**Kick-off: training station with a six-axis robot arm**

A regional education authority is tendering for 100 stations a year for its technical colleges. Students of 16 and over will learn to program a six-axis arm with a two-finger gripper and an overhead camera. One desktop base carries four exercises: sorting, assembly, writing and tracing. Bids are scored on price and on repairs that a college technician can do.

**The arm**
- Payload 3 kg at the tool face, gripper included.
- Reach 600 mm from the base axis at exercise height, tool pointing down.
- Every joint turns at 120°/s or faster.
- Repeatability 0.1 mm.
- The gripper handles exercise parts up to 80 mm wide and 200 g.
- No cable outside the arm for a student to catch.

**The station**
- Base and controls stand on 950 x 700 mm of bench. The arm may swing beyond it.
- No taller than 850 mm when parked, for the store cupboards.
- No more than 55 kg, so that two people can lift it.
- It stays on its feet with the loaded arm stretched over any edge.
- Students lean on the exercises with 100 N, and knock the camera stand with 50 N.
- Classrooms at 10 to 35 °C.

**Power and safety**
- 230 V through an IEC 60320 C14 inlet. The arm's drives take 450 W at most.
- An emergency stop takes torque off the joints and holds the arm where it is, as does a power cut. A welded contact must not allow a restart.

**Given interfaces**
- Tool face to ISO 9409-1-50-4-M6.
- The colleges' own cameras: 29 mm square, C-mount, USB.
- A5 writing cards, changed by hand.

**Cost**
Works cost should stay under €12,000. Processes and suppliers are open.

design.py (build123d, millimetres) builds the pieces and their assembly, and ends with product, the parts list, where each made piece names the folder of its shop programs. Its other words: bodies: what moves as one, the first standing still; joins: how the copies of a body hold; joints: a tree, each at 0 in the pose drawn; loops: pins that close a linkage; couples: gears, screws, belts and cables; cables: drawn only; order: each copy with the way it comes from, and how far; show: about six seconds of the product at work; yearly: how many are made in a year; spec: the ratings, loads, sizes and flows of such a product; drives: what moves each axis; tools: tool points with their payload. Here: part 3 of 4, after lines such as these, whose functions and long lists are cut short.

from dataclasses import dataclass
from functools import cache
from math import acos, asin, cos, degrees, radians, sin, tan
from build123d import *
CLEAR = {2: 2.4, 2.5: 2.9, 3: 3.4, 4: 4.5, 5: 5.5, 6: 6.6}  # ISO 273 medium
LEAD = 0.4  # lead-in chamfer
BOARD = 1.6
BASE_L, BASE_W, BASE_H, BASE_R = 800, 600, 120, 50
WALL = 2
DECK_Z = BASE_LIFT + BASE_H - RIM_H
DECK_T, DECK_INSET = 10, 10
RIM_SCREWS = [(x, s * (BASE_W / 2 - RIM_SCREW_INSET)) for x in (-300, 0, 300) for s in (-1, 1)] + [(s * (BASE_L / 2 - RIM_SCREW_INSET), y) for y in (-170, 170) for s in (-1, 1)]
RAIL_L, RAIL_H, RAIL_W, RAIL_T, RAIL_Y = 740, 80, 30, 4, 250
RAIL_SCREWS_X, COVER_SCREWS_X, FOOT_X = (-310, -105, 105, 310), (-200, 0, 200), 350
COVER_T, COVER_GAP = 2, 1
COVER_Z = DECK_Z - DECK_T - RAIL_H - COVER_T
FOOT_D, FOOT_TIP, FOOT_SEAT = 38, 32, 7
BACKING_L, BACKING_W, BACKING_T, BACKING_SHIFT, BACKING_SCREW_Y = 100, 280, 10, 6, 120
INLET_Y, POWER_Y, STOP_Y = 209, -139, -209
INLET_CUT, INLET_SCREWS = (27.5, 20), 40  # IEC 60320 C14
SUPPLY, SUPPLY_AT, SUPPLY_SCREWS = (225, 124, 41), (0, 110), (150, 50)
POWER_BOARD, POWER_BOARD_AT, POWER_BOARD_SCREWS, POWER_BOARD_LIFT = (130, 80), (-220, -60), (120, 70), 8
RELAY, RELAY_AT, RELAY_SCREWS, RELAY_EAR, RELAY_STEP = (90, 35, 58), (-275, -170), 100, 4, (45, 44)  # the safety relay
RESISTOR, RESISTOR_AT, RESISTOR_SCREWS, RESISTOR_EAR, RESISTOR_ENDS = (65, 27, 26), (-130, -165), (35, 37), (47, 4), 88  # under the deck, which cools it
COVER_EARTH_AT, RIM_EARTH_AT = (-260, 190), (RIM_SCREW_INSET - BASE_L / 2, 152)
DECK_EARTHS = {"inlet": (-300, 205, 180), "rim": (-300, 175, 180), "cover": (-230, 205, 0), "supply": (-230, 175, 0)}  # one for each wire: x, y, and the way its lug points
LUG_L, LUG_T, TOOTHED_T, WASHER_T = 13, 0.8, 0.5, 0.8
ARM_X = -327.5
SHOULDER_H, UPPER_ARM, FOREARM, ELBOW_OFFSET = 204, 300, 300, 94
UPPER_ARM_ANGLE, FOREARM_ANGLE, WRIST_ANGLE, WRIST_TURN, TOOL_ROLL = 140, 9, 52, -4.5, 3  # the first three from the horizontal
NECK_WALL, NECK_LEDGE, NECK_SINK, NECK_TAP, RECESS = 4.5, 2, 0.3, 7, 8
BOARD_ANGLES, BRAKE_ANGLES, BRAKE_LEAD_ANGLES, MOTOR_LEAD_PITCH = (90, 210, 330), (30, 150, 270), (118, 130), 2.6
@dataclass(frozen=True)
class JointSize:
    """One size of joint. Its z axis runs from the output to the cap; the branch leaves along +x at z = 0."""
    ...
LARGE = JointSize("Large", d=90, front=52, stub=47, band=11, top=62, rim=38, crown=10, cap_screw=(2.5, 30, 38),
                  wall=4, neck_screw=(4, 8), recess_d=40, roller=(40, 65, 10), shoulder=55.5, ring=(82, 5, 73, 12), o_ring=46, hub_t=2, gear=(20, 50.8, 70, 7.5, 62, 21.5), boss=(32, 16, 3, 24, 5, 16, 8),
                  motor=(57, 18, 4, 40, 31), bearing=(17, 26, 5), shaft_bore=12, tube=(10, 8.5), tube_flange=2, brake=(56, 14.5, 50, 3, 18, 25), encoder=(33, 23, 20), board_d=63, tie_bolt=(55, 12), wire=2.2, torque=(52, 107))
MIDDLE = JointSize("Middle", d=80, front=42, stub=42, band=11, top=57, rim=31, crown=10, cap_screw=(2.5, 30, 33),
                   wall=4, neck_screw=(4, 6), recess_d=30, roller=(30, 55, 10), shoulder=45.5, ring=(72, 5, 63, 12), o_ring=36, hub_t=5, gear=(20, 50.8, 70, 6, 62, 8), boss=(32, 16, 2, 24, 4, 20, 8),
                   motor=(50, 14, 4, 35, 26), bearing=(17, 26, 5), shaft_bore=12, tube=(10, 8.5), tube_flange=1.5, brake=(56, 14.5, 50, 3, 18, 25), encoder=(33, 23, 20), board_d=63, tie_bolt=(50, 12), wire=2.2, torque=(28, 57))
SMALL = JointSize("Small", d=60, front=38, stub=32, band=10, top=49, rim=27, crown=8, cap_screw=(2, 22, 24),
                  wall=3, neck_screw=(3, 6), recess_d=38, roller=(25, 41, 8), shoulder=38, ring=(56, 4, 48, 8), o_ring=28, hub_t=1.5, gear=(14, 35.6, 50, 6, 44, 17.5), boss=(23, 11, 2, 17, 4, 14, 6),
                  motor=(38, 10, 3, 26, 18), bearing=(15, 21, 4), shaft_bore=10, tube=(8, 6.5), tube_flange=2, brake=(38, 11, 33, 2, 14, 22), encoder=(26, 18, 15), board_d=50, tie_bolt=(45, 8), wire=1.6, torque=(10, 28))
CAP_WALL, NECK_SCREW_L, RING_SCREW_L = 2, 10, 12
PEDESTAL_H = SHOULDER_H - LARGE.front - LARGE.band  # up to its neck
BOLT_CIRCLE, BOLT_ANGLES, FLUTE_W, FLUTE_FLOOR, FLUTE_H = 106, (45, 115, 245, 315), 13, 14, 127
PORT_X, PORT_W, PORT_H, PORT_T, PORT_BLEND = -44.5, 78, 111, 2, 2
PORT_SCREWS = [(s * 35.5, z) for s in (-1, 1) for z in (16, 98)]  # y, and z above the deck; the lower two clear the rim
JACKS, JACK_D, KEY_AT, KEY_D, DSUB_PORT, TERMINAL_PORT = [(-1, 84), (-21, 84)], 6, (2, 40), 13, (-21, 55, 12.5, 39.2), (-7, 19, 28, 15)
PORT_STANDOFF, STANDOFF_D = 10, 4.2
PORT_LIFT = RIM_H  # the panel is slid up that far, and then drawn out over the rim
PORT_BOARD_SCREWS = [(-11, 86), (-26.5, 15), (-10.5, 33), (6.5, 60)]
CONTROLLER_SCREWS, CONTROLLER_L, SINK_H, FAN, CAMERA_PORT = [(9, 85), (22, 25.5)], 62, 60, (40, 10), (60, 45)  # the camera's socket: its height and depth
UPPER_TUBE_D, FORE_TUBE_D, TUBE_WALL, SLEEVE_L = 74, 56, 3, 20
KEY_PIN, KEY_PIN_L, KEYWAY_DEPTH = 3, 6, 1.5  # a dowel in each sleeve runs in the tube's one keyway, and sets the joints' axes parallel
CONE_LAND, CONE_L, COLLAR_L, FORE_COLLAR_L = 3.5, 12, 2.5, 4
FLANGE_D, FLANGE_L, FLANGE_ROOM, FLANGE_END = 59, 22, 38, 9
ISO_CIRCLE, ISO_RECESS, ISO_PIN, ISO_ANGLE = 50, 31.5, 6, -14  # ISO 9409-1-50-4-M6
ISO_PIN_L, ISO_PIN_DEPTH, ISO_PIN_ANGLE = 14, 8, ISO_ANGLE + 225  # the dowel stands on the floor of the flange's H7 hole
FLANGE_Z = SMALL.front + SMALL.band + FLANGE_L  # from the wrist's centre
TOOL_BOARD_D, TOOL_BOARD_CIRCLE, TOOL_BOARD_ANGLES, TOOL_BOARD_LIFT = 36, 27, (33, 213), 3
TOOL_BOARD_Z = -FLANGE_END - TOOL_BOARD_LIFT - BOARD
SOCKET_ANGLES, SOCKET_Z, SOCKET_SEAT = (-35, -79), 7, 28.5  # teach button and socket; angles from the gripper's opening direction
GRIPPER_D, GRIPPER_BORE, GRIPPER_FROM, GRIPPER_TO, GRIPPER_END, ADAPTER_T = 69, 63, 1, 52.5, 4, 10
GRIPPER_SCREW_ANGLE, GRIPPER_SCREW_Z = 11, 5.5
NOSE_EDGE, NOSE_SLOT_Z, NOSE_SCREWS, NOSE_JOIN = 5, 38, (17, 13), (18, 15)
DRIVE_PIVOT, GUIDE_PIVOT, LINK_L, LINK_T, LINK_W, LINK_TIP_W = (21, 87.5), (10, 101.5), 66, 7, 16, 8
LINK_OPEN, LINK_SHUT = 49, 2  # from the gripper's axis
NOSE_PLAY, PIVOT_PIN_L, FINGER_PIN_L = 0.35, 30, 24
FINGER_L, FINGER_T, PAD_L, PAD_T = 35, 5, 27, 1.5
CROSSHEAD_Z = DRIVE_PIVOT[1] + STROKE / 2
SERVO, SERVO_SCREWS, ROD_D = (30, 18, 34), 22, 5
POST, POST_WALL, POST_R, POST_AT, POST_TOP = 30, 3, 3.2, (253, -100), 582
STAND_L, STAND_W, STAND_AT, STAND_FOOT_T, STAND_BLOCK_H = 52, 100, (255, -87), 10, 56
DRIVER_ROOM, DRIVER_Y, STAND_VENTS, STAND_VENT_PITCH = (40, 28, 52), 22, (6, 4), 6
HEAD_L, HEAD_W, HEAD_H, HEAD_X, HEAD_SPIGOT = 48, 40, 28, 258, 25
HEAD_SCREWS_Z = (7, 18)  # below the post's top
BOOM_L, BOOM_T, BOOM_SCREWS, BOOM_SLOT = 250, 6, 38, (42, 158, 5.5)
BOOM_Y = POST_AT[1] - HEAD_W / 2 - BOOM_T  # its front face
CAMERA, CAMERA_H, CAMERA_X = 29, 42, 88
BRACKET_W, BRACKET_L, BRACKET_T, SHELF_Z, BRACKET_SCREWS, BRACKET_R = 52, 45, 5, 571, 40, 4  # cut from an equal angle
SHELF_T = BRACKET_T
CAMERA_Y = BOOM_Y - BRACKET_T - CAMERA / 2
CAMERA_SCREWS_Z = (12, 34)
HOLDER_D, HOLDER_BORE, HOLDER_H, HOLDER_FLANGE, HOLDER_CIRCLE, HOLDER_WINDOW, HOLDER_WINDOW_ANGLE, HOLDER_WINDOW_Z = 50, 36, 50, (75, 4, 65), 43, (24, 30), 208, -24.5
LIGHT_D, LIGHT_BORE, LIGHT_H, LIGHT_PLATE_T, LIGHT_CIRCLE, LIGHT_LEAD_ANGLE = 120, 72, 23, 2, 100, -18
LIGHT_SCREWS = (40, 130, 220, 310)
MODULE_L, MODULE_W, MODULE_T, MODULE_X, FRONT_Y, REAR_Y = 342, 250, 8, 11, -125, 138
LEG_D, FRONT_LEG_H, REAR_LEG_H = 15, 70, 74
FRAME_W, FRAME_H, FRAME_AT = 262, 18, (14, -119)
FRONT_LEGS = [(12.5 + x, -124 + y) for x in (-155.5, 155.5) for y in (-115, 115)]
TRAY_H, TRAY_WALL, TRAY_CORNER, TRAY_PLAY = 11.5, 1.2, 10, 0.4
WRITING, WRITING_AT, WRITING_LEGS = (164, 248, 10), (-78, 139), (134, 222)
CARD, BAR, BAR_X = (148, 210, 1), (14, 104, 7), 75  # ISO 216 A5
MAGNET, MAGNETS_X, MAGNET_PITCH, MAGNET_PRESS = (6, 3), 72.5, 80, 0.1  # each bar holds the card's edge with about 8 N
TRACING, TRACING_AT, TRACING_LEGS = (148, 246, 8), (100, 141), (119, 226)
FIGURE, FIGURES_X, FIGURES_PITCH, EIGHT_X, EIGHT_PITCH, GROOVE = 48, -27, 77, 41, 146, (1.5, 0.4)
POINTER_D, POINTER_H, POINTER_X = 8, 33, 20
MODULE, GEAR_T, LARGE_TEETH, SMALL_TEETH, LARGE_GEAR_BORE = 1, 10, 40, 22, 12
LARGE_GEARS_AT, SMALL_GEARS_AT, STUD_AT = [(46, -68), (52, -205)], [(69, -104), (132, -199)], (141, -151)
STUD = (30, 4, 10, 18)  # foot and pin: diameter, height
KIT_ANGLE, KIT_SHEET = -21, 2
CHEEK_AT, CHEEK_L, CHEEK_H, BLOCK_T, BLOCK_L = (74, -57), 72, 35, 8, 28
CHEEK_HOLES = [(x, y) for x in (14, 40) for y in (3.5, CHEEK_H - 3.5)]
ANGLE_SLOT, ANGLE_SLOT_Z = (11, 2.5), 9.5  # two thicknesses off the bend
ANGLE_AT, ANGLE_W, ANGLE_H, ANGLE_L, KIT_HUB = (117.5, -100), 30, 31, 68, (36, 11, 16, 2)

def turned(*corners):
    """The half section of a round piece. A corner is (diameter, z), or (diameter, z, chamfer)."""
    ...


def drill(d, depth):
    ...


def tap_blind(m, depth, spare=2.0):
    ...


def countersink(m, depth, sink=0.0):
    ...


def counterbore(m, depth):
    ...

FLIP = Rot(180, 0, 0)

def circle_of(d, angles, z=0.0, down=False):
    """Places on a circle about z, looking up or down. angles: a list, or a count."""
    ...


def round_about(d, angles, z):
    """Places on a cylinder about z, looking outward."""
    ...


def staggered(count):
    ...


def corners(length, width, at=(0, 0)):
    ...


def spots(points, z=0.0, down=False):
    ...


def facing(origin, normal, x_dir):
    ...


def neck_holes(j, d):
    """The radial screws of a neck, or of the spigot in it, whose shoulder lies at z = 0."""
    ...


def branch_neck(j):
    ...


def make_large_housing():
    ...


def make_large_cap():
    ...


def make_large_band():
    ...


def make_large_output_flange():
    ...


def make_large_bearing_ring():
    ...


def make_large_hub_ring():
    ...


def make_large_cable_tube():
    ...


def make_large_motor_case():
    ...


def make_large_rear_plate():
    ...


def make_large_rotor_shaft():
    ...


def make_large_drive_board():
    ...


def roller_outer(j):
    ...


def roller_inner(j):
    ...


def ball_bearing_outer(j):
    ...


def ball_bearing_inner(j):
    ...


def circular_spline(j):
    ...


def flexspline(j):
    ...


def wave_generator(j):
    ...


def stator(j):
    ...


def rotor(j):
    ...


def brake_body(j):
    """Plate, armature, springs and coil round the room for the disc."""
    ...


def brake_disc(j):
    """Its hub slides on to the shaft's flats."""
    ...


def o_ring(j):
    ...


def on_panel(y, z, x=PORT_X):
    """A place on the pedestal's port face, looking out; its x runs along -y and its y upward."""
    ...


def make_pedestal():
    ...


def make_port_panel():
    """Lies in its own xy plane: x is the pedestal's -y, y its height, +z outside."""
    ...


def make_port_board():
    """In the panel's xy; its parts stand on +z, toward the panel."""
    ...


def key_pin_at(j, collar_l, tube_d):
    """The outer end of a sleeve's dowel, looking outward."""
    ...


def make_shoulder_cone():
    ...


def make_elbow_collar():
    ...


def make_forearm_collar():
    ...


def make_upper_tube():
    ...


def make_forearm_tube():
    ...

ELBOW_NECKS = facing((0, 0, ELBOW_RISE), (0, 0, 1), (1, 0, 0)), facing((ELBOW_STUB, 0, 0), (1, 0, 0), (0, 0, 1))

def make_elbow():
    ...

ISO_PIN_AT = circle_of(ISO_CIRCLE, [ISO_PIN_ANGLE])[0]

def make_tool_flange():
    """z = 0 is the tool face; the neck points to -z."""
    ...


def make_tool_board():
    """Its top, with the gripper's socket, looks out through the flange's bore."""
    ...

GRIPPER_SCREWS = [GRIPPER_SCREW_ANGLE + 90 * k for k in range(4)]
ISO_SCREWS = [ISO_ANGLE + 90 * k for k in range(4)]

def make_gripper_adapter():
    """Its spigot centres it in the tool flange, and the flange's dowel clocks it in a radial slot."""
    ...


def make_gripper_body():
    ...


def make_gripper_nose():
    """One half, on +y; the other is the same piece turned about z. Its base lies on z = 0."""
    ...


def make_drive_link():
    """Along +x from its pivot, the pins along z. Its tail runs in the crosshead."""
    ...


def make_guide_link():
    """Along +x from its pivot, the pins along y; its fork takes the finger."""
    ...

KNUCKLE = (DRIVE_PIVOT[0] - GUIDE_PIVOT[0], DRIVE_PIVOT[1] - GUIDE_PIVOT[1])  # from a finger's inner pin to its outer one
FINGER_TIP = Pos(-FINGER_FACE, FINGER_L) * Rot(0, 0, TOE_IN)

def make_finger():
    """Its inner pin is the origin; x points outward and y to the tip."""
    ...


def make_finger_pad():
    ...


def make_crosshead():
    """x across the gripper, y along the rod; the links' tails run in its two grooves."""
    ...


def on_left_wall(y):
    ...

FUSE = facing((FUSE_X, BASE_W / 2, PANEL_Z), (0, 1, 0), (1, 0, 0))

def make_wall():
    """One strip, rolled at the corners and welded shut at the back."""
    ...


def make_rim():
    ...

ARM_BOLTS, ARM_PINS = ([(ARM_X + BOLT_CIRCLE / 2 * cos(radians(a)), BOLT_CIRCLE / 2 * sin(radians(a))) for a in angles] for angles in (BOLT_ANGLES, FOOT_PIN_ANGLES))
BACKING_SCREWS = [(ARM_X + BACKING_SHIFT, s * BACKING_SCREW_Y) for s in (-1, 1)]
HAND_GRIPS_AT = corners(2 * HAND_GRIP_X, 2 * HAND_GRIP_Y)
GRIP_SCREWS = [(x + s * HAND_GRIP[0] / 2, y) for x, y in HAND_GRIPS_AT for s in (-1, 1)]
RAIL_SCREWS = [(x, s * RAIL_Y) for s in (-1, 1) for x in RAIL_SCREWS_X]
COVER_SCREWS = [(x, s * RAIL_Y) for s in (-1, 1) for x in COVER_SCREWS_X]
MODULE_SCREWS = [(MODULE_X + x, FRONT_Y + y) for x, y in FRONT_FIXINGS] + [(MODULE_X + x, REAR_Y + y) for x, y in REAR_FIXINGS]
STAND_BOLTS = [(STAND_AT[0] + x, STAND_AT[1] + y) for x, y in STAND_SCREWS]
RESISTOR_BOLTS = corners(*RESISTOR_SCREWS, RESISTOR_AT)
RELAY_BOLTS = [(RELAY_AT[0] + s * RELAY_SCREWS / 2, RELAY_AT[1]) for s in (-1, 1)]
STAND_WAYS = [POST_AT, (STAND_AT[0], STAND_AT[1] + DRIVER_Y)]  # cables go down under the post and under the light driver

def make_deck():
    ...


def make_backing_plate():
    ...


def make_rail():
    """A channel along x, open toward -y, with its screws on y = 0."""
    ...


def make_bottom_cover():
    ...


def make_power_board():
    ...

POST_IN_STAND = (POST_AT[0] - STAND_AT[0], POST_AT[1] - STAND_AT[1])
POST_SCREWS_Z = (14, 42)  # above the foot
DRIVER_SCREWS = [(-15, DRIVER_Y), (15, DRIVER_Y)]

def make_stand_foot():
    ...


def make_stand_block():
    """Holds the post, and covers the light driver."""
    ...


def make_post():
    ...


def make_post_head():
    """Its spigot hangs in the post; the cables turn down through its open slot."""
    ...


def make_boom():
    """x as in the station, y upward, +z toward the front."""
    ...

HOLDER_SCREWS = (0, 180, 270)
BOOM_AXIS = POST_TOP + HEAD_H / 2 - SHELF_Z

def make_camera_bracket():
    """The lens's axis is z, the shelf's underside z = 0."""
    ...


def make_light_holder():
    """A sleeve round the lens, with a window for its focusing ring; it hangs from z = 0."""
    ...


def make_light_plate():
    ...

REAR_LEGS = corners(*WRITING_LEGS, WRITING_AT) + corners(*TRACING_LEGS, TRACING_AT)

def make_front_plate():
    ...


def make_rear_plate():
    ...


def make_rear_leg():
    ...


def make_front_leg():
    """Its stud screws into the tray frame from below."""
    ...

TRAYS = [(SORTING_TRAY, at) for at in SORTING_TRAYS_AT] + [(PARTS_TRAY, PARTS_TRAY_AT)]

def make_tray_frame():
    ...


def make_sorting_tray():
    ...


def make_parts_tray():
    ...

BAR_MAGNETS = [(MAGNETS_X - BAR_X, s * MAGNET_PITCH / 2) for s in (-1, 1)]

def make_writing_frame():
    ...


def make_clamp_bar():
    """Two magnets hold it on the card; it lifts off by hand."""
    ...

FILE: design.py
def tracing_figures():
    """Centre lines of the grooves that the arm follows: square, hexagon, circle, and a figure of eight."""
    with BuildSketch() as figures:
        with Locations((FIGURES_X, FIGURES_PITCH)):
            Rectangle(FIGURE, FIGURE)
        with Locations((FIGURES_X, 0)):
            RegularPolygon(FIGURE / 2, 6, major_radius=False, rotation=30)
        with Locations((FIGURES_X, -FIGURES_PITCH)):
            Circle(FIGURE / 2)
    radius = FIGURE / 2 - 1
    lean = asin(2 * radius / EIGHT_PITCH)
    x, y = radius * cos(lean), EIGHT_PITCH / 2 - radius * sin(lean)
    loops = []
    for s in (-1, 1):
        with BuildLine() as loop:
            Polyline((EIGHT_X - x, s * y), (EIGHT_X, 0), (EIGHT_X + x, s * y))
            ThreePointArc((EIGHT_X + x, s * y), (EIGHT_X, s * (EIGHT_PITCH / 2 + radius)), (EIGHT_X - x, s * y))
        loops.append(loop.wire())
    return [face.outer_wire() for face in figures.faces()] + loops


def make_tracing_plate():
    with BuildPart() as plate:
        with BuildSketch():
            RectangleRounded(TRACING[0], TRACING[1], 1.5)
        extrude(amount=TRACING[2])
        for line in tracing_figures():
            with BuildSketch(Plane.XY.offset(TRACING[2])):
                add(Face(line.offset_2d(GROOVE[0] / 2)))
                add(Face(line.offset_2d(-GROOVE[0] / 2)), mode=Mode.SUBTRACT)
            extrude(amount=-GROOVE[1], mode=Mode.SUBTRACT)
        with Locations(*spots(corners(*TRACING_LEGS), TRACING[2])):
            counterbore(5, TRACING[2])
        with Locations((POINTER_X, 0, TRACING[2])):
            drill(CLEAR[4], TRACING[2])
    return plate.part


def make_pointer():
    """The tool point is taught on its tip."""
    with BuildPart() as pin:
        revolve(turned((0, 0), (POINTER_D, 0), (POINTER_D, POINTER_H - 5), (0.8, POINTER_H), (0, POINTER_H)), Axis.Z)
        with Locations(FLIP):
            tap_blind(4, 9.5)
    return pin.part


def gear(teeth, bore):
    """Involute teeth, 20 degrees."""
    pitch = MODULE * teeth / 2
    base, root, tip = pitch * cos(radians(20)), pitch - 1.25 * MODULE, pitch + MODULE
    involute = lambda r: tan(acos(min(base / r, 1))) - acos(min(base / r, 1))
    half = lambda r: radians(90 / teeth) + involute(pitch) - involute(r)
    at = lambda r, a: (r * cos(a), r * sin(a))
    with BuildPart() as wheel:
        with BuildSketch():
            with BuildLine():
                for k in range(teeth):
                    a, following = radians(360 * k / teeth), radians(360 * (k + 1) / teeth)
                    ThreePointArc(*[at(r, a - half(r)) for r in (root, pitch, tip)])
                    Line(at(tip, a - half(tip)), at(tip, a + half(tip)))
                    ThreePointArc(*[at(r, a + half(r)) for r in (tip, pitch, root)])
                    Line(at(root, a + half(root)), at(root, following - half(root)))
            make_face()
            if bore:
                Circle(bore / 2, mode=Mode.SUBTRACT)
        extrude(amount=GEAR_T)
    return wheel.part


def make_large_gear():
    return gear(LARGE_TEETH, LARGE_GEAR_BORE)


def make_small_gear():
    return gear(SMALL_TEETH, 0)


def make_gear_stud():
    foot_d, foot_h, pin_d, height = STUD
    with BuildPart() as stud:
        revolve(turned((3.2, 0), (foot_d, 0), (foot_d, foot_h, LEAD), (pin_d, foot_h), (pin_d, height, 0.6), (3.2, height)), Axis.Z)
    return stud.part


def make_kit_cheek():
    """Lies in its own xy plane, from x = 0 along the floor."""
    eye = (CHEEK_L - CHEEK_H / 2, CHEEK_H / 2)
    with BuildPart() as cheek:
        with BuildSketch():
            Rectangle(eye[0], CHEEK_H, align=(Align.MIN, Align.MIN))
            with Locations(eye):
                Circle(CHEEK_H / 2)
                Circle(7.5, mode=Mode.SUBTRACT)
                with PolarLocations(12, 4, 45):
                    Circle(1.25, mode=Mode.SUBTRACT)
            with Locations((26, CHEEK_H / 2)):
                SlotOverall(11, 6, mode=Mode.SUBTRACT)
                with GridLocations(15, 15, 2, 2):
                    SlotOverall(7, 2.2, mode=Mode.SUBTRACT)
            with Locations(*CHEEK_HOLES):
                Circle(1.25, mode=Mode.SUBTRACT)
            with Locations((BLOCK_T / 2, CHEEK_H / 2)):
                Circle(CLEAR[3] / 2, mode=Mode.SUBTRACT)
        extrude(amount=KIT_SHEET)
    return cheek.part


def make_kit_block():
    """Lies in its own xy plane; the cheek is screwed to its edge at x = 0."""
    with BuildPart() as block:
        Box(BLOCK_L, CHEEK_H, BLOCK_T, align=(Align.MIN, Align.MIN, Align.MIN))
        with Locations((BLOCK_L / 2 + 2, CHEEK_H / 2, BLOCK_T)):
            drill(16, BLOCK_T)
        with Locations(facing((0, CHEEK_H / 2, BLOCK_T / 2), (-1, 0, 0), (0, 1, 0))):
            tap_blind(3, 4.8)
        with Locations(facing((BLOCK_L / 2 + 2, CHEEK_H, BLOCK_T / 2), (0, 1, 0), (1, 0, 0))):
            drill(4, CHEEK_H / 2 - 6)
    return block.part


ANGLE_HOLES = [(0, ANGLE_H - ANGLE_W / 2, 7), (0, ANGLE_H - 4.5, 3), *[(s * 9, ANGLE_H - ANGLE_W / 2, 2.5) for s in (-1, 1)]]  # x, height, diameter


def make_kit_angle():
    """Its foot runs along -y from the upright, whose back is y = 0."""
    with BuildPart() as angle:
        with BuildSketch(Plane.YZ):
            with BuildLine():
                FilletPolyline((-ANGLE_L - ANGLE_W / 2, KIT_SHEET / 2), (-KIT_SHEET / 2, KIT_SHEET / 2), (-KIT_SHEET / 2, ANGLE_H), radius=1.5 * KIT_SHEET)
            trace(line_width=KIT_SHEET)
        extrude(amount=ANGLE_W / 2, both=True)
        with BuildSketch(Plane.XZ):
            with Locations((0, ANGLE_H - ANGLE_W / 2)):
                Rectangle(ANGLE_W, ANGLE_W, align=(Align.CENTER, Align.MIN))
                Circle(ANGLE_W / 2, mode=Mode.SUBTRACT)
            for x, z, d in ANGLE_HOLES:
                with Locations((x, z)):
                    Circle(d / 2)
            with Locations((0, ANGLE_SLOT_Z)):
                SlotOverall(*ANGLE_SLOT)
        extrude(amount=KIT_SHEET, mode=Mode.SUBTRACT)
        with BuildSketch():
            with Locations((0, -ANGLE_L)):
                Rectangle(ANGLE_W, ANGLE_W, align=(Align.CENTER, Align.MAX))
                Circle(ANGLE_W / 2, mode=Mode.SUBTRACT)
        extrude(amount=KIT_SHEET, mode=Mode.SUBTRACT)
        with Locations(*spots([(0, -ANGLE_L - 8), (0, -ANGLE_L + 8)], down=True)):
            countersink(2.5, KIT_SHEET)
    return angle.part


def make_kit_hub():
    outside, height, boss, boss_h = KIT_HUB
    with BuildPart() as hub:
        revolve(turned((4.2, 0), (outside, 0, LEAD), (outside, height, LEAD), (boss, height), (boss, height + boss_h, LEAD), (4.2, height + boss_h)), Axis.Z)
        with Locations(*spots([(0, -8), (0, 8)], down=True)):
            tap_blind(2.5, 5)
        with Locations(*circle_of(10.5, 4, height + boss_h)):
            drill(1.8, 3)
    return hub.part


# ---------------------------------------------------------------- where each copy stands, and the order in which it goes in
PLACES, BODIES, JOINS = {}, {"frame": []}, []


def point(at, x=0.0, y=0.0, z=0.0):
    return [round(v, 3) for v in (at * Pos(x, y, z)).position]


def way(at, direction=(0, 0, 1)):
    return [round(v, 6) for v in ((at * Pos(*direction)).position - at.position).normalized()]


def stand(piece, body, *places):
    """Books copies of a piece on a body, and gives their names."""
    first = len(PLACES.setdefault(piece, [])) + 1
    PLACES[piece] += places
    names = [f"{piece}-{first + k}" for k in range(len(places))]
    BODIES.setdefault(body, []).extend(names)
    return names


def fit(steps, piece, body, *places, come=(0, 0, 1), travel=40):
    """Books copies, and adds the steps that bring them in from their own direction `come`."""
    names, ways = stand(piece, body, *places), {}
    for name, at in zip(names, places):
        ways.setdefault(tuple(way(at, come)), []).append(name)
    steps += [{"put": group, "from": list(direction), "travel": travel} for direction, group in ways.items()]
    return names[0] if len(names) == 1 else names


def fit_unit(steps, parts, at, come, travel):
    """The fixed and the moving part of one bought unit."""
    names = [stand(piece, body, at)[0] for piece, body in parts]
    steps.append({"put": names, "from": way(at, come), "travel": travel})
    return names


def fit_group(steps, name, group, at, come, travel):
    steps += [{"group": name, "steps": group}, {"put": [f"@{name}"], "from": way(at, come), "travel": travel}]


def screw_in(steps, kind, m, length, body, places, depth=0):
    """depth: how far under the outside its head comes to lie."""
    return fit(steps, f"{kind} screw M{m}x{length}", body, *places, travel=length + depth + 2)


def each(at, places):
    return [at * place for place in places]


def pointing(angle):
    return Vector(cos(radians(angle)), 0, sin(radians(angle)))


TOWARD, UPWARD = Vector(0, -1, 0), Vector(0, 0, 1)
UPPER_WAY, FORE_WAY, WRIST_WAY = pointing(UPPER_ARM_ANGLE), pointing(FOREARM_ANGLE), pointing(WRIST_ANGLE)
TOOL_WAY = pointing(WRIST_ANGLE - 90) * cos(radians(WRIST_TURN)) + TOWARD * sin(radians(WRIST_TURN))
LARGE_OFFSET, WRIST_OFFSET = LARGE.stub + LARGE.band + LARGE.front, SMALL.stub + SMALL.band + SMALL.front
BASE_CENTRE = Vector(ARM_X, 0, DECK_Z + SHOULDER_H)
SHOULDER_CENTRE = BASE_CENTRE + TOWARD * LARGE_OFFSET
ELBOW_CENTRE = SHOULDER_CENTRE + UPPER_WAY * UPPER_ARM
FOREARM_START = ELBOW_CENTRE - TOWARD * ELBOW_OFFSET
WRIST_1_CENTRE = FOREARM_START + FORE_WAY * FOREARM
WRIST_2_CENTRE = WRIST_1_CENTRE + TOWARD * WRIST_OFFSET
WRIST_3_CENTRE = WRIST_2_CENTRE + WRIST_WAY * WRIST_OFFSET
PEDESTAL = Pos(ARM_X, 0, DECK_Z)
ELBOW = facing(FOREARM_START, TOWARD, FORE_WAY)
TOOL = facing(WRIST_3_CENTRE + TOOL_WAY * FLANGE_Z, TOOL_WAY, TOOL_WAY.cross(WRIST_WAY)) * Rot(0, 0, -TOOL_ROLL)
J1, J2, J3 = facing(BASE_CENTRE, UPWARD, TOWARD), facing(SHOULDER_CENTRE, TOWARD, UPPER_WAY), facing(ELBOW_CENTRE, TOWARD, -UPPER_WAY)
J4, J5, J6 = facing(WRIST_1_CENTRE, -TOWARD, -FORE_WAY), facing(WRIST_2_CENTRE, -WRIST_WAY, -TOWARD), facing(WRIST_3_CENTRE, -TOOL_WAY, -WRIST_WAY)


@dataclass(frozen=True)
class Axle:
    name: str
    size: JointSize
    at: Location  # the housing
    socket: Location  # the neck that holds its output flange
    body: str  # the link that the housing belongs to
    output: str  # and the one that the output flange belongs to
    posed: float  # from the middle of its range, about the housing's z
    speed: float  # degrees a second

    out = property(lambda a: a.socket * Pos(0, 0, -a.size.z_spigot))
    rotor = property(lambda a: f"{a.name} rotor")


AXLES = [Axle("base", LARGE, J1, PEDESTAL * Pos(0, 0, PEDESTAL_H), "turret", "frame", 0, 150),
         Axle("shoulder", LARGE, J2, J1 * branch_neck(LARGE), "upper arm", "turret", UPPER_ARM_ANGLE - 90, 150),
         Axle("elbow", MIDDLE, J3, ELBOW * ELBOW_NECKS[0], "upper arm", "forearm", FOREARM_ANGLE - UPPER_ARM_ANGLE, 180),
         Axle("wrist 1", SMALL, J4, J5 * branch_neck(SMALL), "forearm", "inner wrist", FOREARM_ANGLE - WRIST_ANGLE, 180),
         Axle("wrist 2", SMALL, J5, J6 * branch_neck(SMALL), "inner wrist", "outer wrist", WRIST_TURN, 180),
         Axle("tool roll", SMALL, J6, TOOL * Pos(0, 0, -FLANGE_L) * FLIP, "outer wrist", "tool", TOOL_ROLL, 180)]
UNITS = {}  # for each axis, the copies that drives and couples name

def build_joint(axle):
    """One joint, built aside: output side, gear, motor, brake, encoders and board. Its cap screws are class 12.9, the bearing ring's 10.9, and every screw of the arm is set with threadlocker."""
    j, at, out, body, spin = axle.size, axle.at, axle.out, axle.body, axle.rotor
    own, shared = j.name, "Small" if j is SMALL else "Large"  # the two larger sizes share rotor bearings, seals, encoder and board
    level, front, deep = lambda z: at * Pos(0, 0, z), (0, 0, -1), j.top + j.front
    steps, flange, motor, shaft = [], [], [], []
    fit(steps, f"{own} housing", body, at)
    fit_unit(steps, [(f"{own} roller bearing outer", body), (f"{own} roller bearing inner", axle.output)], level(j.z_roller), front, 20)
    fit(steps, f"{own} bearing ring", body, at, come=front, travel=10)
    screw_in(steps, "Sunk", 3, RING_SCREW_L, body, each(at, circle_of(j.ring[2], j.ring[3], -j.front, down=True)))
    fit(flange, f"{own} output flange", axle.output, out)
    fit(flange, f"{own} O-ring", axle.output, out * Pos(0, 0, -j.front + (j.ring[1] - 0.5) / 2), travel=15)
    fit_group(steps, f"{axle.name} flange", flange, at, front, 20)
    fit(steps, f"{own} hub ring", axle.output, out, travel=deep)
    flex = fit(steps, f"{own} flexspline", axle.output, out * Pos(0, 0, j.z_boss), travel=deep)
    tube = fit(steps, f"{own} cable tube", axle.output, out, travel=deep)
    for first in (0, 1):  # every other one, and then the rest
        screw_in(steps, "Cap", j.boss[4], j.boss[5], axle.output, each(out, circle_of(j.boss[3], j.boss[6], j.z_boss + j.boss[2] + j.tube_flange))[first::2])
    liner = fit(steps, f"{own} cable liner", axle.output, out * Pos(0, 0, j.z_liner), travel=deep + 10)
    fit(steps, f"{own} circular spline", body, level(j.z_spline), travel=deep)
    case = fit(motor, f"{own} motor case", body, at)
    bearing_parts = [(f"{shared} rotor bearing outer", body), (f"{shared} rotor bearing inner", spin)]
    front_bearing = fit_unit(motor, bearing_parts, level(j.z_front_bearing), (0, 0, 1), 40)
    windings = fit(motor, f"{own} stator", body, level(j.z_stack))
    spindle = fit(shaft, f"{own} rotor shaft", spin, at)
    magnets = fit(shaft, f"{own} rotor", spin, level(j.z_stack + 0.5), travel=50)
    rear_bearing = fit_unit(shaft, bearing_parts, level(j.z_rear_bearing), (0, 0, 1), 30)
    inner_seal = fit(shaft, f"{shared} tube seal", spin, level(j.z_spline), come=front, travel=8)
    bush = fit(shaft, f"{shared} tube bush", spin, level(j.z_bush), travel=8)
    fit_group(motor, f"{axle.name} shaft", shaft, at, (0, 0, 1), 50)  # a tube anvil backs the front bearing's inner ring, through the seal's empty seat
    seal = fit(motor, f"{shared} shaft seal", body, level(j.z_case), come=front, travel=15)  # greased, over the shaft's nose
    cam = fit(motor, f"{own} wave generator", spin, level(j.z_spline), come=front, travel=12)
    fit_group(steps, f"{axle.name} motor", motor, at, (0, 0, 1), deep)
    fit(steps, f"{shared} wave washer", body, level(j.z_rear_bearing + j.bearing[2]))
    fit(steps, f"{own} rear plate", body, at)
    screw_in(steps, "Cap", 3, j.tie_bolt[0], body, each(at, circle_of(j.gear[4], j.tie_angles, j.z_brake)))
    fit_unit(steps, [(f"{own} brake", body), (f"{own} brake disc", spin)], level(j.z_brake), (0, 0, 1), 35)
    screw_in(steps, "Cap", j.brake[3], j.brake[4], body, each(at, circle_of(j.brake[2], BRAKE_ANGLES, j.z_lid)))
    fast_ring = fit(steps, f"{shared} rotor encoder ring", spin, level(j.z_tube_end), travel=25)
    slow_ring = fit(steps, f"{shared} output encoder ring", axle.output, level(j.z_tube_end), travel=25)
    fit(steps, f"{shared} encoder reader", body, level(j.z_lid), travel=25)
    fit(steps, f"{shared} drive board", body, level(j.z_board), travel=20)
    screw_in(steps, "Cap", j.brake[3], j.brake[5], body, each(at, circle_of(j.brake[2], BOARD_ANGLES, j.z_board + BOARD)))
    JOINS.extend([[windings, case, "glue"], [seal, case, "press"], [magnets, spindle, "glue"], [cam, spindle, "press"], [inner_seal, spindle, "press"], [bush, spindle, "press"],
                  [front_bearing[1], spindle, "press"], [rear_bearing[1], spindle, "press"], [front_bearing[0], case, "press"], [fast_ring, spindle, "glue"], [slow_ring, tube, "glue"], [liner, tube, "glue"]])
    UNITS[axle.name] = {"motor": [windings, magnets], "gear": [cam, flex]}
    return steps


def close_neck(steps, j, at, body):
    """Radial screws into the spigot, then the band stretched over them."""
    screw_in(steps, "Sunk", j.neck_screw[0], NECK_SCREW_L, body, each(at, neck_holes(j, j.neck_d - 2 * NECK_SINK)))
    steps.append({"put": stand(f"{j.name} band", body, at), "in_place": "opened"})  # a closed ring: it waits on the link beside the neck, and is stretched into place


def build_tube(piece, d, body, *ends):
    """A tube with a keyed fitting bonded into each end. An end: the fitting, its joint size, its collar's length, and the neck that takes it."""
    steps, fittings = [], []
    for fitting, j, collar_l, at in ends:
        keyed = []
        fittings.append(fit(keyed, fitting, body, at))
        JOINS.append([fit(keyed, "Key pin", body, at * key_pin_at(j, collar_l, d) * Pos(0, 0, -KEY_PIN_L), travel=10), fittings[-1], "press"])
        fit_group(steps, fittings[-1], keyed, at, BACK, SLEEVE_L + 5)
        if len(fittings) == 1:
            pipe = fit(steps, piece, body, at * Pos(0, 0, j.neck_l + collar_l), travel=SLEEVE_L + 5)
    JOINS.extend([fitting, pipe, "glue"] for fitting in fittings)
    return steps


COVER_TOP, UNDER_DECK, COVER = COVER_Z + COVER_T, DECK_Z - DECK_T, Pos(0, 0, COVER_Z)
POWER_BOARD_Z = COVER_TOP + POWER_BOARD_LIFT
PANEL = PEDESTAL * on_panel(0, 0)
BACK = (0, 0, -1)
DECK_LUGS = {wire: Pos(x, y, UNDER_DECK) * Rot(0, 0, turn) * FLIP for wire, (x, y, turn) in DECK_EARTHS.items()}
RIM_LUG, COVER_LUG = Pos(*RIM_EARTH_AT, UNDER_DECK) * FLIP, Pos(*COVER_EARTH_AT, COVER_TOP)


def fit_lug(steps, at):
    """One earth wire's ring terminal, on a toothed washer that bites through the coat. Gives the seat of its screw or nut."""
    for piece, thickness in (("Earth washer", TOOTHED_T), ("Earth lug", LUG_T), ("Washer M4", WASHER_T)):
        fit(steps, piece, "frame", at, travel=20)
        at = at * Pos(0, 0, thickness)
    return at


def build_base(steps):
    rim = fit(steps, "Rim", "frame", Pos(0, 0, DECK_Z))
    wall = fit(steps, "Wall", "frame", Location(), come=BACK, travel=20)
    JOINS.append([wall, rim, "weld"])  # TIG, stitched inside; the outer seam is ground flush
    deck = fit(steps, "Deck", "frame", Pos(0, 0, UNDER_DECK), come=BACK, travel=BASE_H)
    screw_in(steps, "Cap", 4, 16, "frame", spots(RIM_SCREWS, UNDER_DECK, down=True))
    fit(steps, "Backing plate", "frame", Pos(0, 0, UNDER_DECK - BACKING_T), come=BACK, travel=BASE_H)
    screw_in(steps, "Cap", 4, 16, "frame", spots(BACKING_SCREWS, UNDER_DECK - BACKING_T, down=True))
    fit(steps, "Hand grip", "frame", *spots(HAND_GRIPS_AT, DECK_Z))
    screw_in(steps, "Cap", 6, 20, "frame", spots(GRIP_SCREWS, UNDER_DECK, down=True))
    bushes = [fit(steps, "Arm cable bush", "frame", Pos(ARM_X, 0, UNDER_DECK - BACKING_T), come=BACK), *fit(steps, "Stand cable bush", "frame", *spots(STAND_WAYS, UNDER_DECK), come=BACK)]
    JOINS.extend([bush, deck, "glue"] for bush in bushes)
    fit(steps, "Fuse holder", "frame", FUSE)
    fit(steps, "Fuse holder nut", "frame", FUSE * Pos(0, 0, -WALL) * FLIP)
    for side, a in (("front", 0), ("rear", 180)):  # each channel is open toward the wall
        at, rail = Rot(0, 0, a) * Pos(0, -RAIL_Y, UNDER_DECK - RAIL_H / 2), []
        channel = fit(rail, "Rail", "frame", at)
        for clinch in fit(rail, "Clinch nut", "frame", *each(at, spots([(-FOOT_X, 0), (FOOT_X, 0)], RAIL_T - RAIL_H / 2)), travel=10):
            JOINS.append([clinch, channel, "press"])  # clinched: the aluminium flows into the shank's groove
        fit_group(steps, f"{side} rail", rail, at, BACK, BASE_H)
    screw_in(steps, "Cap", 4, 10, "frame", spots(RAIL_SCREWS, UNDER_DECK - RAIL_T, down=True))
    for at in DECK_LUGS.values():  # the threads are left bare
        screw_in(steps, "Cap", 4, 8, "frame", [fit_lug(steps, at)])
    screw_in(steps, "Cap", 4, 18, "frame", [fit_lug(steps, RIM_LUG)])
    fit(steps, "Brake resistor", "frame", Pos(*RESISTOR_AT, UNDER_DECK) * FLIP, travel=BASE_H)
    screw_in(steps, "Cap", 4, 10, "frame", spots(RESISTOR_BOLTS, UNDER_DECK - RESISTOR_EAR[1], down=True))
    JOINS.extend([pin, deck, "press"] for pin in fit(steps, "Foot pin", "frame", *spots(ARM_PINS, UNDER_DECK), travel=20))
    inlet = on_left_wall(INLET_Y)
    fit(steps, "Mains inlet", "frame", inlet)
    screw_in(steps, "Sunk", 3, 10, "frame", each(inlet, spots([(-INLET_SCREWS / 2, 0), (INLET_SCREWS / 2, 0)], 3)))
    fit(steps, "Nut M3", "frame", *each(inlet, spots([(-INLET_SCREWS / 2, 0), (INLET_SCREWS / 2, 0)], -WALL, down=True)), travel=8)
    fit(steps, "Power button", "frame", on_left_wall(POWER_Y))
    fit(steps, "Power button nut", "frame", on_left_wall(POWER_Y) * Pos(0, 0, -WALL) * FLIP)
    fit_unit(steps, [("Stop button", "frame"), ("Stop button head", "frame")], on_left_wall(STOP_Y), (0, 0, 1), 42)
    fit(steps, "Stop button nut", "frame", on_left_wall(STOP_Y) * Pos(0, 0, -WALL) * FLIP)


def build_bottom():
    steps = []
    cover = fit(steps, "Bottom cover", "frame", COVER)
    JOINS.append([fit(steps, "Earth stud", "frame", Pos(*COVER_EARTH_AT, COVER_Z), come=BACK, travel=15), cover, "press"])  # clinched, so that it can't be undone from outside
    fit(steps, "Nut M4", "frame", fit_lug(steps, COVER_LUG), travel=20)
    fit(steps, "Power supply", "frame", Pos(*SUPPLY_AT, COVER_TOP))
    screw_in(steps, "Cap", 4, 6, "frame", spots(corners(*SUPPLY_SCREWS, SUPPLY_AT), COVER_Z, down=True))
    posts = corners(*POWER_BOARD_SCREWS, POWER_BOARD_AT)
    fit(steps, "Board standoff", "frame", *spots(posts, COVER_TOP))
    screw_in(steps, "Cap", 3, 5, "frame", spots(posts, COVER_Z, down=True))
    fit(steps, "Power board", "frame", Pos(*POWER_BOARD_AT, POWER_BOARD_Z))
    screw_in(steps, "Cap", 3, 5, "frame", spots(posts, POWER_BOARD_Z + BOARD))
    fit(steps, "Safety relay", "frame", Pos(*RELAY_AT, COVER_TOP))
    screw_in(steps, "Cap", 4, 12, "frame", spots(RELAY_BOLTS, COVER_Z, down=True))
    fit(steps, "Nut M4", "frame", *spots(RELAY_BOLTS, COVER_TOP + RELAY_EAR), travel=20)
    return steps


def build_ports(steps):
    """Panel, port board and controller are plugged up outside the pedestal, go in over the rim, and are lowered into place."""
    ports, board = [], []
    behind = lambda points, z: each(PANEL, spots([(-y, h) for y, h in points], z, down=True))
    panel = fit(ports, "Port panel", "frame", PANEL)
    for post in fit(ports, "Clinch standoff", "frame", *behind(PORT_BOARD_SCREWS + CONTROLLER_SCREWS, PORT_T), come=BACK, travel=15):
        JOINS.append([post, panel, "press"])  # clinched: the sheet flows into a groove under the head
    card = fit(board, "Port board", "frame", PANEL * Pos(0, 0, -PORT_STANDOFF - BOARD))
    for piece, (y, z) in (("D-sub socket", DSUB_PORT[:2]), ("Terminal socket", TERMINAL_PORT[:2]), ("Start key", KEY_AT), *[("Jack socket", at) for at in JACKS]):
        JOINS.append([fit(board, piece, "frame", PANEL * Pos(-y, z, -PORT_STANDOFF), travel=10), card, "solder"])
    fit_group(ports, "port board", board, PANEL, BACK, 25)
    screw_in(ports, "Cap", 3, 6, "frame", behind(PORT_BOARD_SCREWS, -PORT_STANDOFF - BOARD))
    fit(ports, "Controller", "frame", PANEL, come=BACK)
    screw_in(ports, "Cap", 3, 6, "frame", behind(CONTROLLER_SCREWS, -PORT_STANDOFF - BOARD))
    steps += [{"group": "ports", "steps": ports}, {"put": ["@ports"], "path": [[0, 0, PORT_LIFT], [-CONTROLLER_L - 10, 0, 0]]}]
    screw_in(steps, "Sunk", 2.5, 6, "frame", each(PANEL, spots([(-y, z) for y, z in PORT_SCREWS], PORT_T)))


LINK_WAY = (sin(radians(LINK_OPEN)), 0, cos(radians(LINK_OPEN)))
SIDES = {"near": TOOL, "far": TOOL * Rot(0, 0, 180)}
FINGER_AT = (GUIDE_PIVOT[0] + LINK_L * LINK_WAY[0], 0, GUIDE_PIVOT[1] + LINK_L * LINK_WAY[2])
KNUCKLE_AT = (FINGER_AT[0] + KNUCKLE[0], 0, FINGER_AT[2] + KNUCKLE[1])


def build_gripper():
    steps, nose = [], Pos(0, 0, GRIPPER_TO)
    across = lambda x, z, length: facing((x, -length / 2, z), (0, 1, 0), (1, 0, 0))
    nose_screws = lambda side: each(side, spots([(s * NOSE_SCREWS[0], NOSE_SCREWS[1]) for s in (-1, 1)], GRIPPER_TO - GRIPPER_END, down=True))
    fit(steps, "Gripper body", "tool", TOOL)
    fit_unit(steps, [("Gripper servo", "tool"), ("Gripper servo rod", "gripper rod")], TOOL * Pos(0, 0, GRIPPER_TO - GRIPPER_END), BACK, 95)
    screw_in(steps, "Sunk", 3, 8, "tool", each(TOOL, spots([(-SERVO_SCREWS / 2, 0), (SERVO_SCREWS / 2, 0)], GRIPPER_TO)))
    fit(steps, "Crosshead", "gripper rod", TOOL * facing((0, 0, CROSSHEAD_Z), (0, -1, 0), (1, 0, 0)), come=(0, 1, 0), travel=15)
    fit(steps, "Gripper nose", "tool", SIDES["near"] * nose, come=(0, 1, 0))
    fit(steps, "Tapping screw", "tool", *nose_screws(SIDES["near"]), travel=60)
    for x, z in (DRIVE_PIVOT, GUIDE_PIVOT):
        fit(steps, "Pivot pin", "tool", *[TOOL * across(s * x, z, PIVOT_PIN_L) for s in (-1, 1)], come=BACK)
    for (side, at), s in zip(SIDES.items(), (1, -1)):
        fit(steps, "Drive link", f"{side} drive link", at * facing((DRIVE_PIVOT[0], 0, DRIVE_PIVOT[1]), (0, -1, 0), LINK_WAY), come=(0, 0, s))
        fit(steps, "Guide link", f"{side} guide link", at * facing((GUIDE_PIVOT[0], 0, GUIDE_PIVOT[1]), (-LINK_WAY[2], 0, LINK_WAY[0]), LINK_WAY), come=(0, -s, 0))
    fit(steps, "Gripper nose", "tool", SIDES["far"] * nose, come=(0, 1, 0))
    fit(steps, "Tapping screw", "tool", *nose_screws(SIDES["far"]), travel=60)
    fit(steps, "Tapping screw", "tool", *[at * nose * facing((NOSE_JOIN[0], 5, NOSE_JOIN[1]), (0, 1, 0), (1, 0, 0)) for at in SIDES.values()], travel=35)
    for k, (side, at) in enumerate(SIDES.items(), 1):
        hand = at * facing(FINGER_AT, (0, -1, 0), (1, 0, 0))
        finger = fit(steps, "Finger", f"{side} finger", hand, come=(0, 1, 0))
        pad = fit(steps, "Finger pad", f"{side} finger", hand * FINGER_TIP * facing((0, -PAD_L / 2 - 0.3, 0), (-1, 0, 0), (0, 1, 0)), travel=10)
        inner = fit(steps, "Finger pin", f"{side} guide link", at * across(FINGER_AT[0], FINGER_AT[2], FINGER_PIN_L), travel=30)
        outer = fit(steps, "Knuckle pin", f"{side} finger", at * across(KNUCKLE_AT[0], KNUCKLE_AT[2], LINK_W), travel=30)
        JOINS.extend([[pad, finger, "glue"], [inner, f"Guide link-{k}", "press"], [outer, finger, "press"]])
    return steps


def build_arm(steps):
    base, shoulder, elbow, *wrists = AXLES
    fit(steps, "Pedestal", "frame", PEDESTAL)
    screw_in(steps, "Cap", 6, 35, "frame", each(PEDESTAL, circle_of(BOLT_CIRCLE, BOLT_ANGLES, FLUTE_FLOOR - 1)))
    for axle in (base, shoulder):
        fit_group(steps, f"{axle.name} joint", build_joint(axle), axle.socket, (0, 0, 1), 30)
        close_neck(steps, LARGE, axle.socket, axle.output)
    build_ports(steps)
    start, end = J2 * branch_neck(LARGE), J3 * branch_neck(MIDDLE)
    fit_group(steps, "upper tube", build_tube("Upper tube", UPPER_TUBE_D, "upper arm", ("Shoulder cone", LARGE, CONE_L, start), ("Elbow collar", MIDDLE, COLLAR_L, end)), start, (0, 0, 1), 30)
    close_neck(steps, LARGE, start, "upper arm")
    fit_group(steps, "elbow joint", build_joint(elbow), end, BACK, 30)
    close_neck(steps, MIDDLE, end, "upper arm")
    fit(steps, "Elbow", "forearm", ELBOW, come=BACK, travel=30)
    close_neck(steps, MIDDLE, elbow.socket, "forearm")
    start, end = ELBOW * ELBOW_NECKS[1], J4 * branch_neck(SMALL) * Rot(0, 0, 180)
    fit_group(steps, "forearm tube", build_tube("Forearm tube", FORE_TUBE_D, "forearm", *[("Forearm collar", SMALL, FORE_COLLAR_L, at) for at in (start, end)]), start, (0, 0, 1), 30)
    close_neck(steps, SMALL, start, "forearm")
    for axle in wrists:
        fit_group(steps, f"{axle.name} joint", build_joint(axle), axle.at, (-1, 0, 0), 30)
        close_neck(steps, SMALL, axle.at * branch_neck(SMALL), axle.body)
    flange = []
    fit(flange, "Tool flange", "tool", TOOL)
    fit(flange, "Tool board spacer", "tool", *each(TOOL, circle_of(TOOL_BOARD_CIRCLE, TOOL_BOARD_ANGLES, -FLANGE_END, down=True)), travel=30)
    fit(flange, "Tool board", "tool", TOOL * Pos(0, 0, TOOL_BOARD_Z), come=BACK, travel=30)
    screw_in(flange, "Cap", 2.5, 8, "tool", each(TOOL, circle_of(TOOL_BOARD_CIRCLE, TOOL_BOARD_ANGLES, TOOL_BOARD_Z, down=True)), FLANGE_L)
    for piece, at in zip(("Teach button", "Tool socket"), round_about(2 * SOCKET_SEAT, SOCKET_ANGLES, SOCKET_Z - FLANGE_L)):
        fit(flange, piece, "tool", TOOL * at, travel=15)
    fit_group(steps, "tool flange", flange, TOOL, (0, 0, 1), 30)
    close_neck(steps, SMALL, AXLES[-1].socket, "tool")
    fit(steps, "Tool pin", "tool", TOOL * ISO_PIN_AT * Pos(0, 0, -ISO_PIN_DEPTH), travel=15)
    fit(steps, "Gripper adapter", "tool", TOOL, travel=20)
    screw_in(steps, "Cap", 6, 16, "tool", each(TOOL, circle_of(ISO_CIRCLE, ISO_SCREWS, ADAPTER_T)))
    fit_group(steps, "gripper", build_gripper(), TOOL, (0, 0, 1), 30)
    screw_in(steps, "Sunk", 3, 8, "tool", each(TOOL, round_about(GRIPPER_D - 2 * NECK_SINK, GRIPPER_SCREWS, GRIPPER_SCREW_Z)))
    for axle in AXLES:  # the caps go on last, when the harness is plugged in
        m, length, radius = axle.size.cap_screw
        fit(steps, f"{axle.size.name} cap", axle.body, axle.at, travel=45)
        screw_in(steps, "Cap", m, length, axle.body, each(axle.at, circle_of(2 * radius, staggered(4), axle.size.z_cap_screw)), axle.size.top - axle.size.z_cap_screw)


STAND, HEAD = Pos(*STAND_AT, DECK_Z + STAND_FOOT_T), Pos(*POST_AT, DECK_Z + POST_TOP)
SHELF = Pos(CAMERA_X, CAMERA_Y, DECK_Z + SHELF_Z)


def build_stand(steps):
    boom, eye, lamp = facing((0, BOOM_Y + BOOM_T, DECK_Z + POST_TOP + HEAD_H / 2), (0, -1, 0), (1, 0, 0)), [], []
    rearward = lambda x, y, z: facing((x, y, z), (0, 1, 0), (1, 0, 0))
    fit(steps, "Stand foot", "frame", Pos(*STAND_AT, DECK_Z))
    fit(steps, "Light driver", "frame", STAND * Pos(0, DRIVER_Y))
    screw_in(steps, "Cap", 3, 8, "frame", each(STAND, spots(DRIVER_SCREWS, 2)))
    fit(steps, "Stand block", "frame", STAND, travel=60)
    screw_in(steps, "Cap", 5, 30, "frame", spots(STAND_BOLTS, UNDER_DECK, down=True))
    fit(steps, "Post", "frame", STAND * Pos(*POST_IN_STAND), travel=STAND_BLOCK_H + 10)
    screw_in(steps, "Set", 6, 12, "frame", [STAND * facing((POST_IN_STAND[0] + POST / 2 + 12, POST_IN_STAND[1], z), (1, 0, 0), (0, 1, 0)) for z in POST_SCREWS_Z])
    fit(steps, "Post head", "frame", HEAD)
    screw_in(steps, "Cap", 4, 8, "frame", [HEAD * rearward(0, POST / 2, -z) for z in HEAD_SCREWS_Z])
    fit(steps, "Boom", "frame", boom, travel=20)
    screw_in(steps, "Cap", 4, 10, "frame", each(boom, spots([(HEAD_X + s * BOOM_SCREWS / 2, 0) for s in (-1, 1)], BOOM_T - 4.4)))
    fit(eye, "Camera bracket", "frame", SHELF)
    fit(eye, "Light holder", "frame", SHELF, come=BACK)
    screw_in(eye, "Sunk", 3, 10, "frame", each(SHELF, circle_of(HOLDER_CIRCLE, HOLDER_SCREWS, SHELF_T)))
    fit(eye, "Camera", "frame", SHELF * Pos(0, 0, SHELF_T), travel=50)
    screw_in(eye, "Sunk", 3, 10, "frame", [SHELF * rearward(0, CAMERA / 2 + BRACKET_T, SHELF_T + z) for z in CAMERA_SCREWS_Z])
    fit(eye, "Lens", "frame", SHELF * Pos(0, 0, SHELF_T), come=BACK, travel=70)
    plate = SHELF * Pos(0, 0, -HOLDER_H - LIGHT_PLATE_T)
    fit(lamp, "Light plate", "frame", plate)
    fit(lamp, "Ring light", "frame", plate, come=BACK, travel=10)
    screw_in(lamp, "Sunk", 2.5, 6, "frame", each(plate, circle_of(LIGHT_CIRCLE, LIGHT_SCREWS, LIGHT_PLATE_T)))
    fit_group(eye, "lamp", lamp, plate, BACK, 20)
    screw_in(eye, "Cap", 3, 6, "frame", each(plate, circle_of(HOLDER_FLANGE[2], 3, down=True)))
    fit_group(steps, "camera", eye, SHELF, (0, -1, 0), 60)
    on_slot = [SHELF * rearward(s * BRACKET_SCREWS / 2, CAMERA / 2 + BRACKET_T + BOOM_T, BOOM_AXIS) for s in (-1, 1)]
    fit(steps, "Washer M5", "frame", *on_slot, travel=10)
    fit(steps, "Boom screw", "frame", *[at * Pos(0, 0, 1) for at in on_slot], travel=18)


def build_modules(steps):
    top = DECK_Z + MODULE_T
    frame_z, rear_z = top + FRONT_LEG_H, top + REAR_LEG_H
    front, rear, writing, tracing = [], [], [], []
    frame = fit(front, "Tray frame", "frame", Pos(*FRAME_AT, frame_z))
    fit(front, "Front leg", "frame", *spots(FRONT_LEGS, top), come=BACK, travel=10)
    fit(front, "Front plate", "frame", Pos(MODULE_X, FRONT_Y, DECK_Z), come=BACK, travel=10)
    screw_in(front, "Sunk", 5, 16, "frame", spots(FRONT_LEGS, DECK_Z + 0.2, down=True))
    fit_group(steps, "front module", front, Location(), (0, 0, 1), 40)
    fit(rear, "Rear plate", "frame", Pos(MODULE_X, REAR_Y, DECK_Z))
    fit(rear, "Rear leg", "frame", *spots(REAR_LEGS, top), travel=10)
    screw_in(rear, "Sunk", 5, 16, "frame", spots(REAR_LEGS, DECK_Z + 0.2, down=True))
    fit_group(steps, "rear module", rear, Location(), (0, 0, 1), 40)
    screw_in(steps, "Cap", 5, 12, "frame", spots(MODULE_SCREWS, top - 5.4), FRONT_LEG_H + FRAME_H + MODULE_T)
    desk, plate = Pos(*WRITING_AT, rear_z), Pos(*TRACING_AT, rear_z)
    board = fit(writing, "Writing frame", "frame", desk)
    turns = {"right": desk, "left": desk * Rot(0, 0, 180)}
    sunk = {side: fit(writing, "Magnet", "frame", *each(at * Pos(BAR_X, 0), spots(BAR_MAGNETS, WRITING[2] - MAGNET[1])), travel=10) for side, at in turns.items()}
    fit(writing, "Writing card", "frame", desk * Pos(0, 0, WRITING[2]), travel=10)
    for side, turn in turns.items():
        at, clamp = turn * Pos(BAR_X, 0, WRITING[2] + CARD[2]), []
        bar = fit(clamp, "Clamp bar", "frame", at)
        for upper, lower in zip(fit(clamp, "Magnet", "frame", *each(at, spots(BAR_MAGNETS)), come=BACK, travel=10), sunk[side]):
            JOINS.extend([[lower, board, "glue"], [upper, bar, "press"], [upper, lower, "magnet"]])
        fit_group(writing, f"{side} bar", clamp, at, (0, 0, 1), 10)
    fit_group(steps, "writing desk", writing, desk, (0, 0, 1), 30)
    fit(tracing, "Tracing plate", "frame", plate)
    fit(tracing, "Pointer", "frame", plate * Pos(POINTER_X, 0, TRACING[2]), travel=10)
    screw_in(tracing, "Cap", 4, 16, "frame", [plate * Pos(POINTER_X, 0) * FLIP])
    fit_group(steps, "tracing desk", tracing, plate, (0, 0, 1), 30)
    screw_in(steps, "Cap", 5, 12, "frame", spots(corners(*WRITING_LEGS, WRITING_AT), rear_z + WRITING[2] - 5.4) + spots(corners(*TRACING_LEGS, TRACING_AT), rear_z + TRACING[2] - 5.4))
    tray_z = frame_z + FRAME_H - TRAY_H
    for piece, (_, at) in zip(("Yellow tray", "Green tray", "Parts tray"), TRAYS):
        JOINS.append([fit(steps, piece, "frame", Pos(*at, tray_z), travel=20), frame, "rests"])
    floor, cheek, angle = tray_z + TRAY_WALL, [], []
    loose = fit(steps, "Large gear", "frame", *spots(LARGE_GEARS_AT, floor), travel=20) + fit(steps, "Small gear", "frame", *spots(SMALL_GEARS_AT, floor), travel=20)
    loose.append(fit(steps, "Gear stud", "frame", Pos(*STUD_AT, floor), travel=20))
    kit = Pos(*CHEEK_AT, floor) * Rot(0, 0, KIT_ANGLE)
    loose.append(fit(cheek, "Kit block", "frame", kit * facing((0, KIT_SHEET, 0), (1, 0, 0), (0, 1, 0))))
    loose.append(fit(cheek, "Kit cheek", "frame", kit * facing((0, KIT_SHEET, 0), (0, -1, 0), (1, 0, 0)), travel=10))
    screw_in(cheek, "Cap", 3, 6, "frame", [kit * facing((BLOCK_T / 2, 0, CHEEK_H / 2), (0, -1, 0), (1, 0, 0))])
    fit_group(steps, "kit cheek", cheek, kit, (0, 0, 1), 30)
    kit = Pos(*ANGLE_AT, floor) * Rot(0, 0, KIT_ANGLE) * Pos(0, KIT_SHEET)
    loose.append(fit(angle, "Kit angle", "frame", kit))
    fit(angle, "Kit hub", "frame", kit * Pos(0, -ANGLE_L, KIT_SHEET), travel=10)
    screw_in(angle, "Sunk", 2.5, 6, "frame", each(kit, spots([(0, -ANGLE_L - 8), (0, -ANGLE_L + 8)], down=True)))
    fit_group(steps, "kit angle", angle, kit, (0, 0, 1), 30)
    JOINS.extend([name, "Parts tray-1", "rests"] for name in loose)


ORDER = []
build_base(ORDER)
build_modules(ORDER)
build_stand(ORDER)
build_arm(ORDER)
fit_group(ORDER, "bottom", build_bottom(), COVER, BACK, 80)
screw_in(ORDER, "Cap", 4, 6, "frame", spots(COVER_SCREWS, COVER_Z, down=True))
fit(ORDER, "Rubber foot", "frame", *spots(corners(2 * FOOT_X, 2 * RAIL_Y), COVER_Z), come=BACK, travel=20)
screw_in(ORDER, "Cap", 6, 20, "frame", spots(corners(2 * FOOT_X, 2 * RAIL_Y), COVER_Z - FOOT_SEAT, down=True))


def copies(piece, part):
    return [place * part for place in PLACES[piece]]


if __name__ == "__main__":
    assembly = Compound(children=[
        *copies("Rim", make_rim()),  # Rim
        *copies("Wall", make_wall()),  # Wall
        *copies("Deck", make_deck()),  # Deck
        *copies("Backing plate", make_backing_plate()),  # Backing plate
        *copies("Rail", make_rail()),  # Rail
        *copies("Tray frame", make_tray_frame()),  # Tray frame
        *copies("Front leg", make_front_leg()),  # Front leg
        *copies("Front plate", make_front_plate()),  # Front plate
        *copies("Rear plate", make_rear_plate()),  # Rear plate
        *copies("Rear leg", make_rear_leg()),  # Rear leg
        *copies("Writing frame", make_writing_frame()),  # Writing frame
        *copies("Clamp bar", make_clamp_bar()),  # Clamp bar
        *copies("Tracing plate", make_tracing_plate()),  # Tracing plate
        *copies("Pointer", make_pointer()),  # Pointer
        *copies("Yellow tray", make_sorting_tray()),  # Yellow tray
        *copies("Green tray", make_sorting_tray()),  # Green tray
        *copies("Parts tray", make_parts_tray()),  # Parts tray
        *copies("Large gear", make_large_gear()),  # Large gear
        *copies("Small gear", make_small_gear()),  # Small gear
        *copies("Gear stud", make_gear_stud()),  # Gear stud
        *copies("Kit block", make_kit_block()),  # Kit block
        *copies("Kit cheek", make_kit_cheek()),  # Kit cheek
        *copies("Kit angle", make_kit_angle()),  # Kit angle
        *copies("Kit hub", make_kit_hub()),  # Kit hub

        *copies("Stand foot", make_stand_foot()),  # Stand foot
        *copies("Stand block", make_stand_block()),  # Stand block
        *copies("Post", make_post()),  # Post
        *copies("Post head", make_post_head()),  # Post head
        *copies("Boom", make_boom()),  # Boom
        *copies("Camera bracket", make_camera_bracket()),  # Camera bracket
        *copies("Light holder", make_light_holder()),  # Light holder
        *copies("Light plate", make_light_plate()),  # Light plate
        *copies("Pedestal", make_pedestal()),  # Pedestal
        *copies("Port panel", make_port_panel()),  # Port panel
        *copies("Port board", make_port_board()),  # Port board
        *copies("Shoulder cone", make_shoulder_cone()),  # Shoulder cone
        *copies("Upper tube", make_upper_tube()),  # Upper tube
        *copies("Elbow collar", make_elbow_collar()),  # Elbow collar
        *copies("Elbow", make_elbow()),  # Elbow
        *copies("Forearm collar", make_forearm_collar()),  # Forearm collar
        *copies("Forearm tube", make_forearm_tube()),  # Forearm tube
        *copies("Tool flange", make_tool_flange()),  # Tool flange
        *copies("Tool board", make_tool_board()),  # Tool board
        *copies("Gripper adapter", make_gripper_adapter()),  # Gripper adapter
        *copies("Gripper body", make_gripper_body()),  # Gripper body
        *copies("Crosshead", make_crosshead()),  # Crosshead
        *copies("Gripper nose", make_gripper_nose()),  # Gripper nose
        *copies("Drive link", make_drive_link()),  # Drive link
        *copies("Guide link", make_guide_link()),  # Guide link
        *copies("Finger", make_finger()),  # Finger
        *copies("Finger pad", make_finger_pad()),  # Finger pad
        *copies("Bottom cover", make_bottom_cover()),  # Bottom cover
        *copies("Power board", make_power_board()),  # Power board
        *copies("Large housing", make_large_housing()),  # Large housing
        *copies("Large cap", make_large_cap()),  # Large cap
        *copies("Large band", make_large_band()),  # Large band
        *copies("Large output flange", make_large_output_flange()),  # Large output flange
        *copies("Large bearing ring", make_large_bearing_ring()),  # Large bearing ring
        *copies("Large hub ring", make_large_hub_ring()),  # Large hub ring
        *copies("Large cable tube", make_large_cable_tube()),  # Large cable tube
        *copies("Large motor case", make_large_motor_case()),  # Large motor case
        *copies("Large rear plate", make_large_rear_plate()),  # Large rear plate
        *copies("Large rotor shaft", make_large_rotor_shaft()),  # Large rotor shaft
        *copies("Large drive board", make_large_drive_board()),  # Large drive board
        *copies("Large roller bearing outer", roller_outer(LARGE)),  # Large roller bearing outer
        *copies("Large roller bearing inner", roller_inner(LARGE)),  # Large roller bearing inner
        *copies("Large O-ring", o_ring(LARGE)),  # Large O-ring
        *copies("Large circular spline", circular_spline(LARGE)),  # Large circular spline
        *copies("Large flexspline", flexspline(LARGE)),  # Large flexspline
        *copies("Large wave generator", wave_generator(LARGE)),  # Large wave generator
        *copies("Large stator", stator(LARGE)),  # Large stator
        *copies("Large rotor", rotor(LARGE)),  # Large rotor
        *copies("Large rotor bearing outer", ball_bearing_outer(LARGE)),  # Large rotor bearing outer
        *copies("Large rotor bearing inner", ball_bearing_inner(LARGE)),  # Large rotor bearing inner
        *copies("Large brake", brake_body(LARGE)),  # Large brake
        *copies("Large brake disc", brake_disc(LARGE)),  # Large brake disc
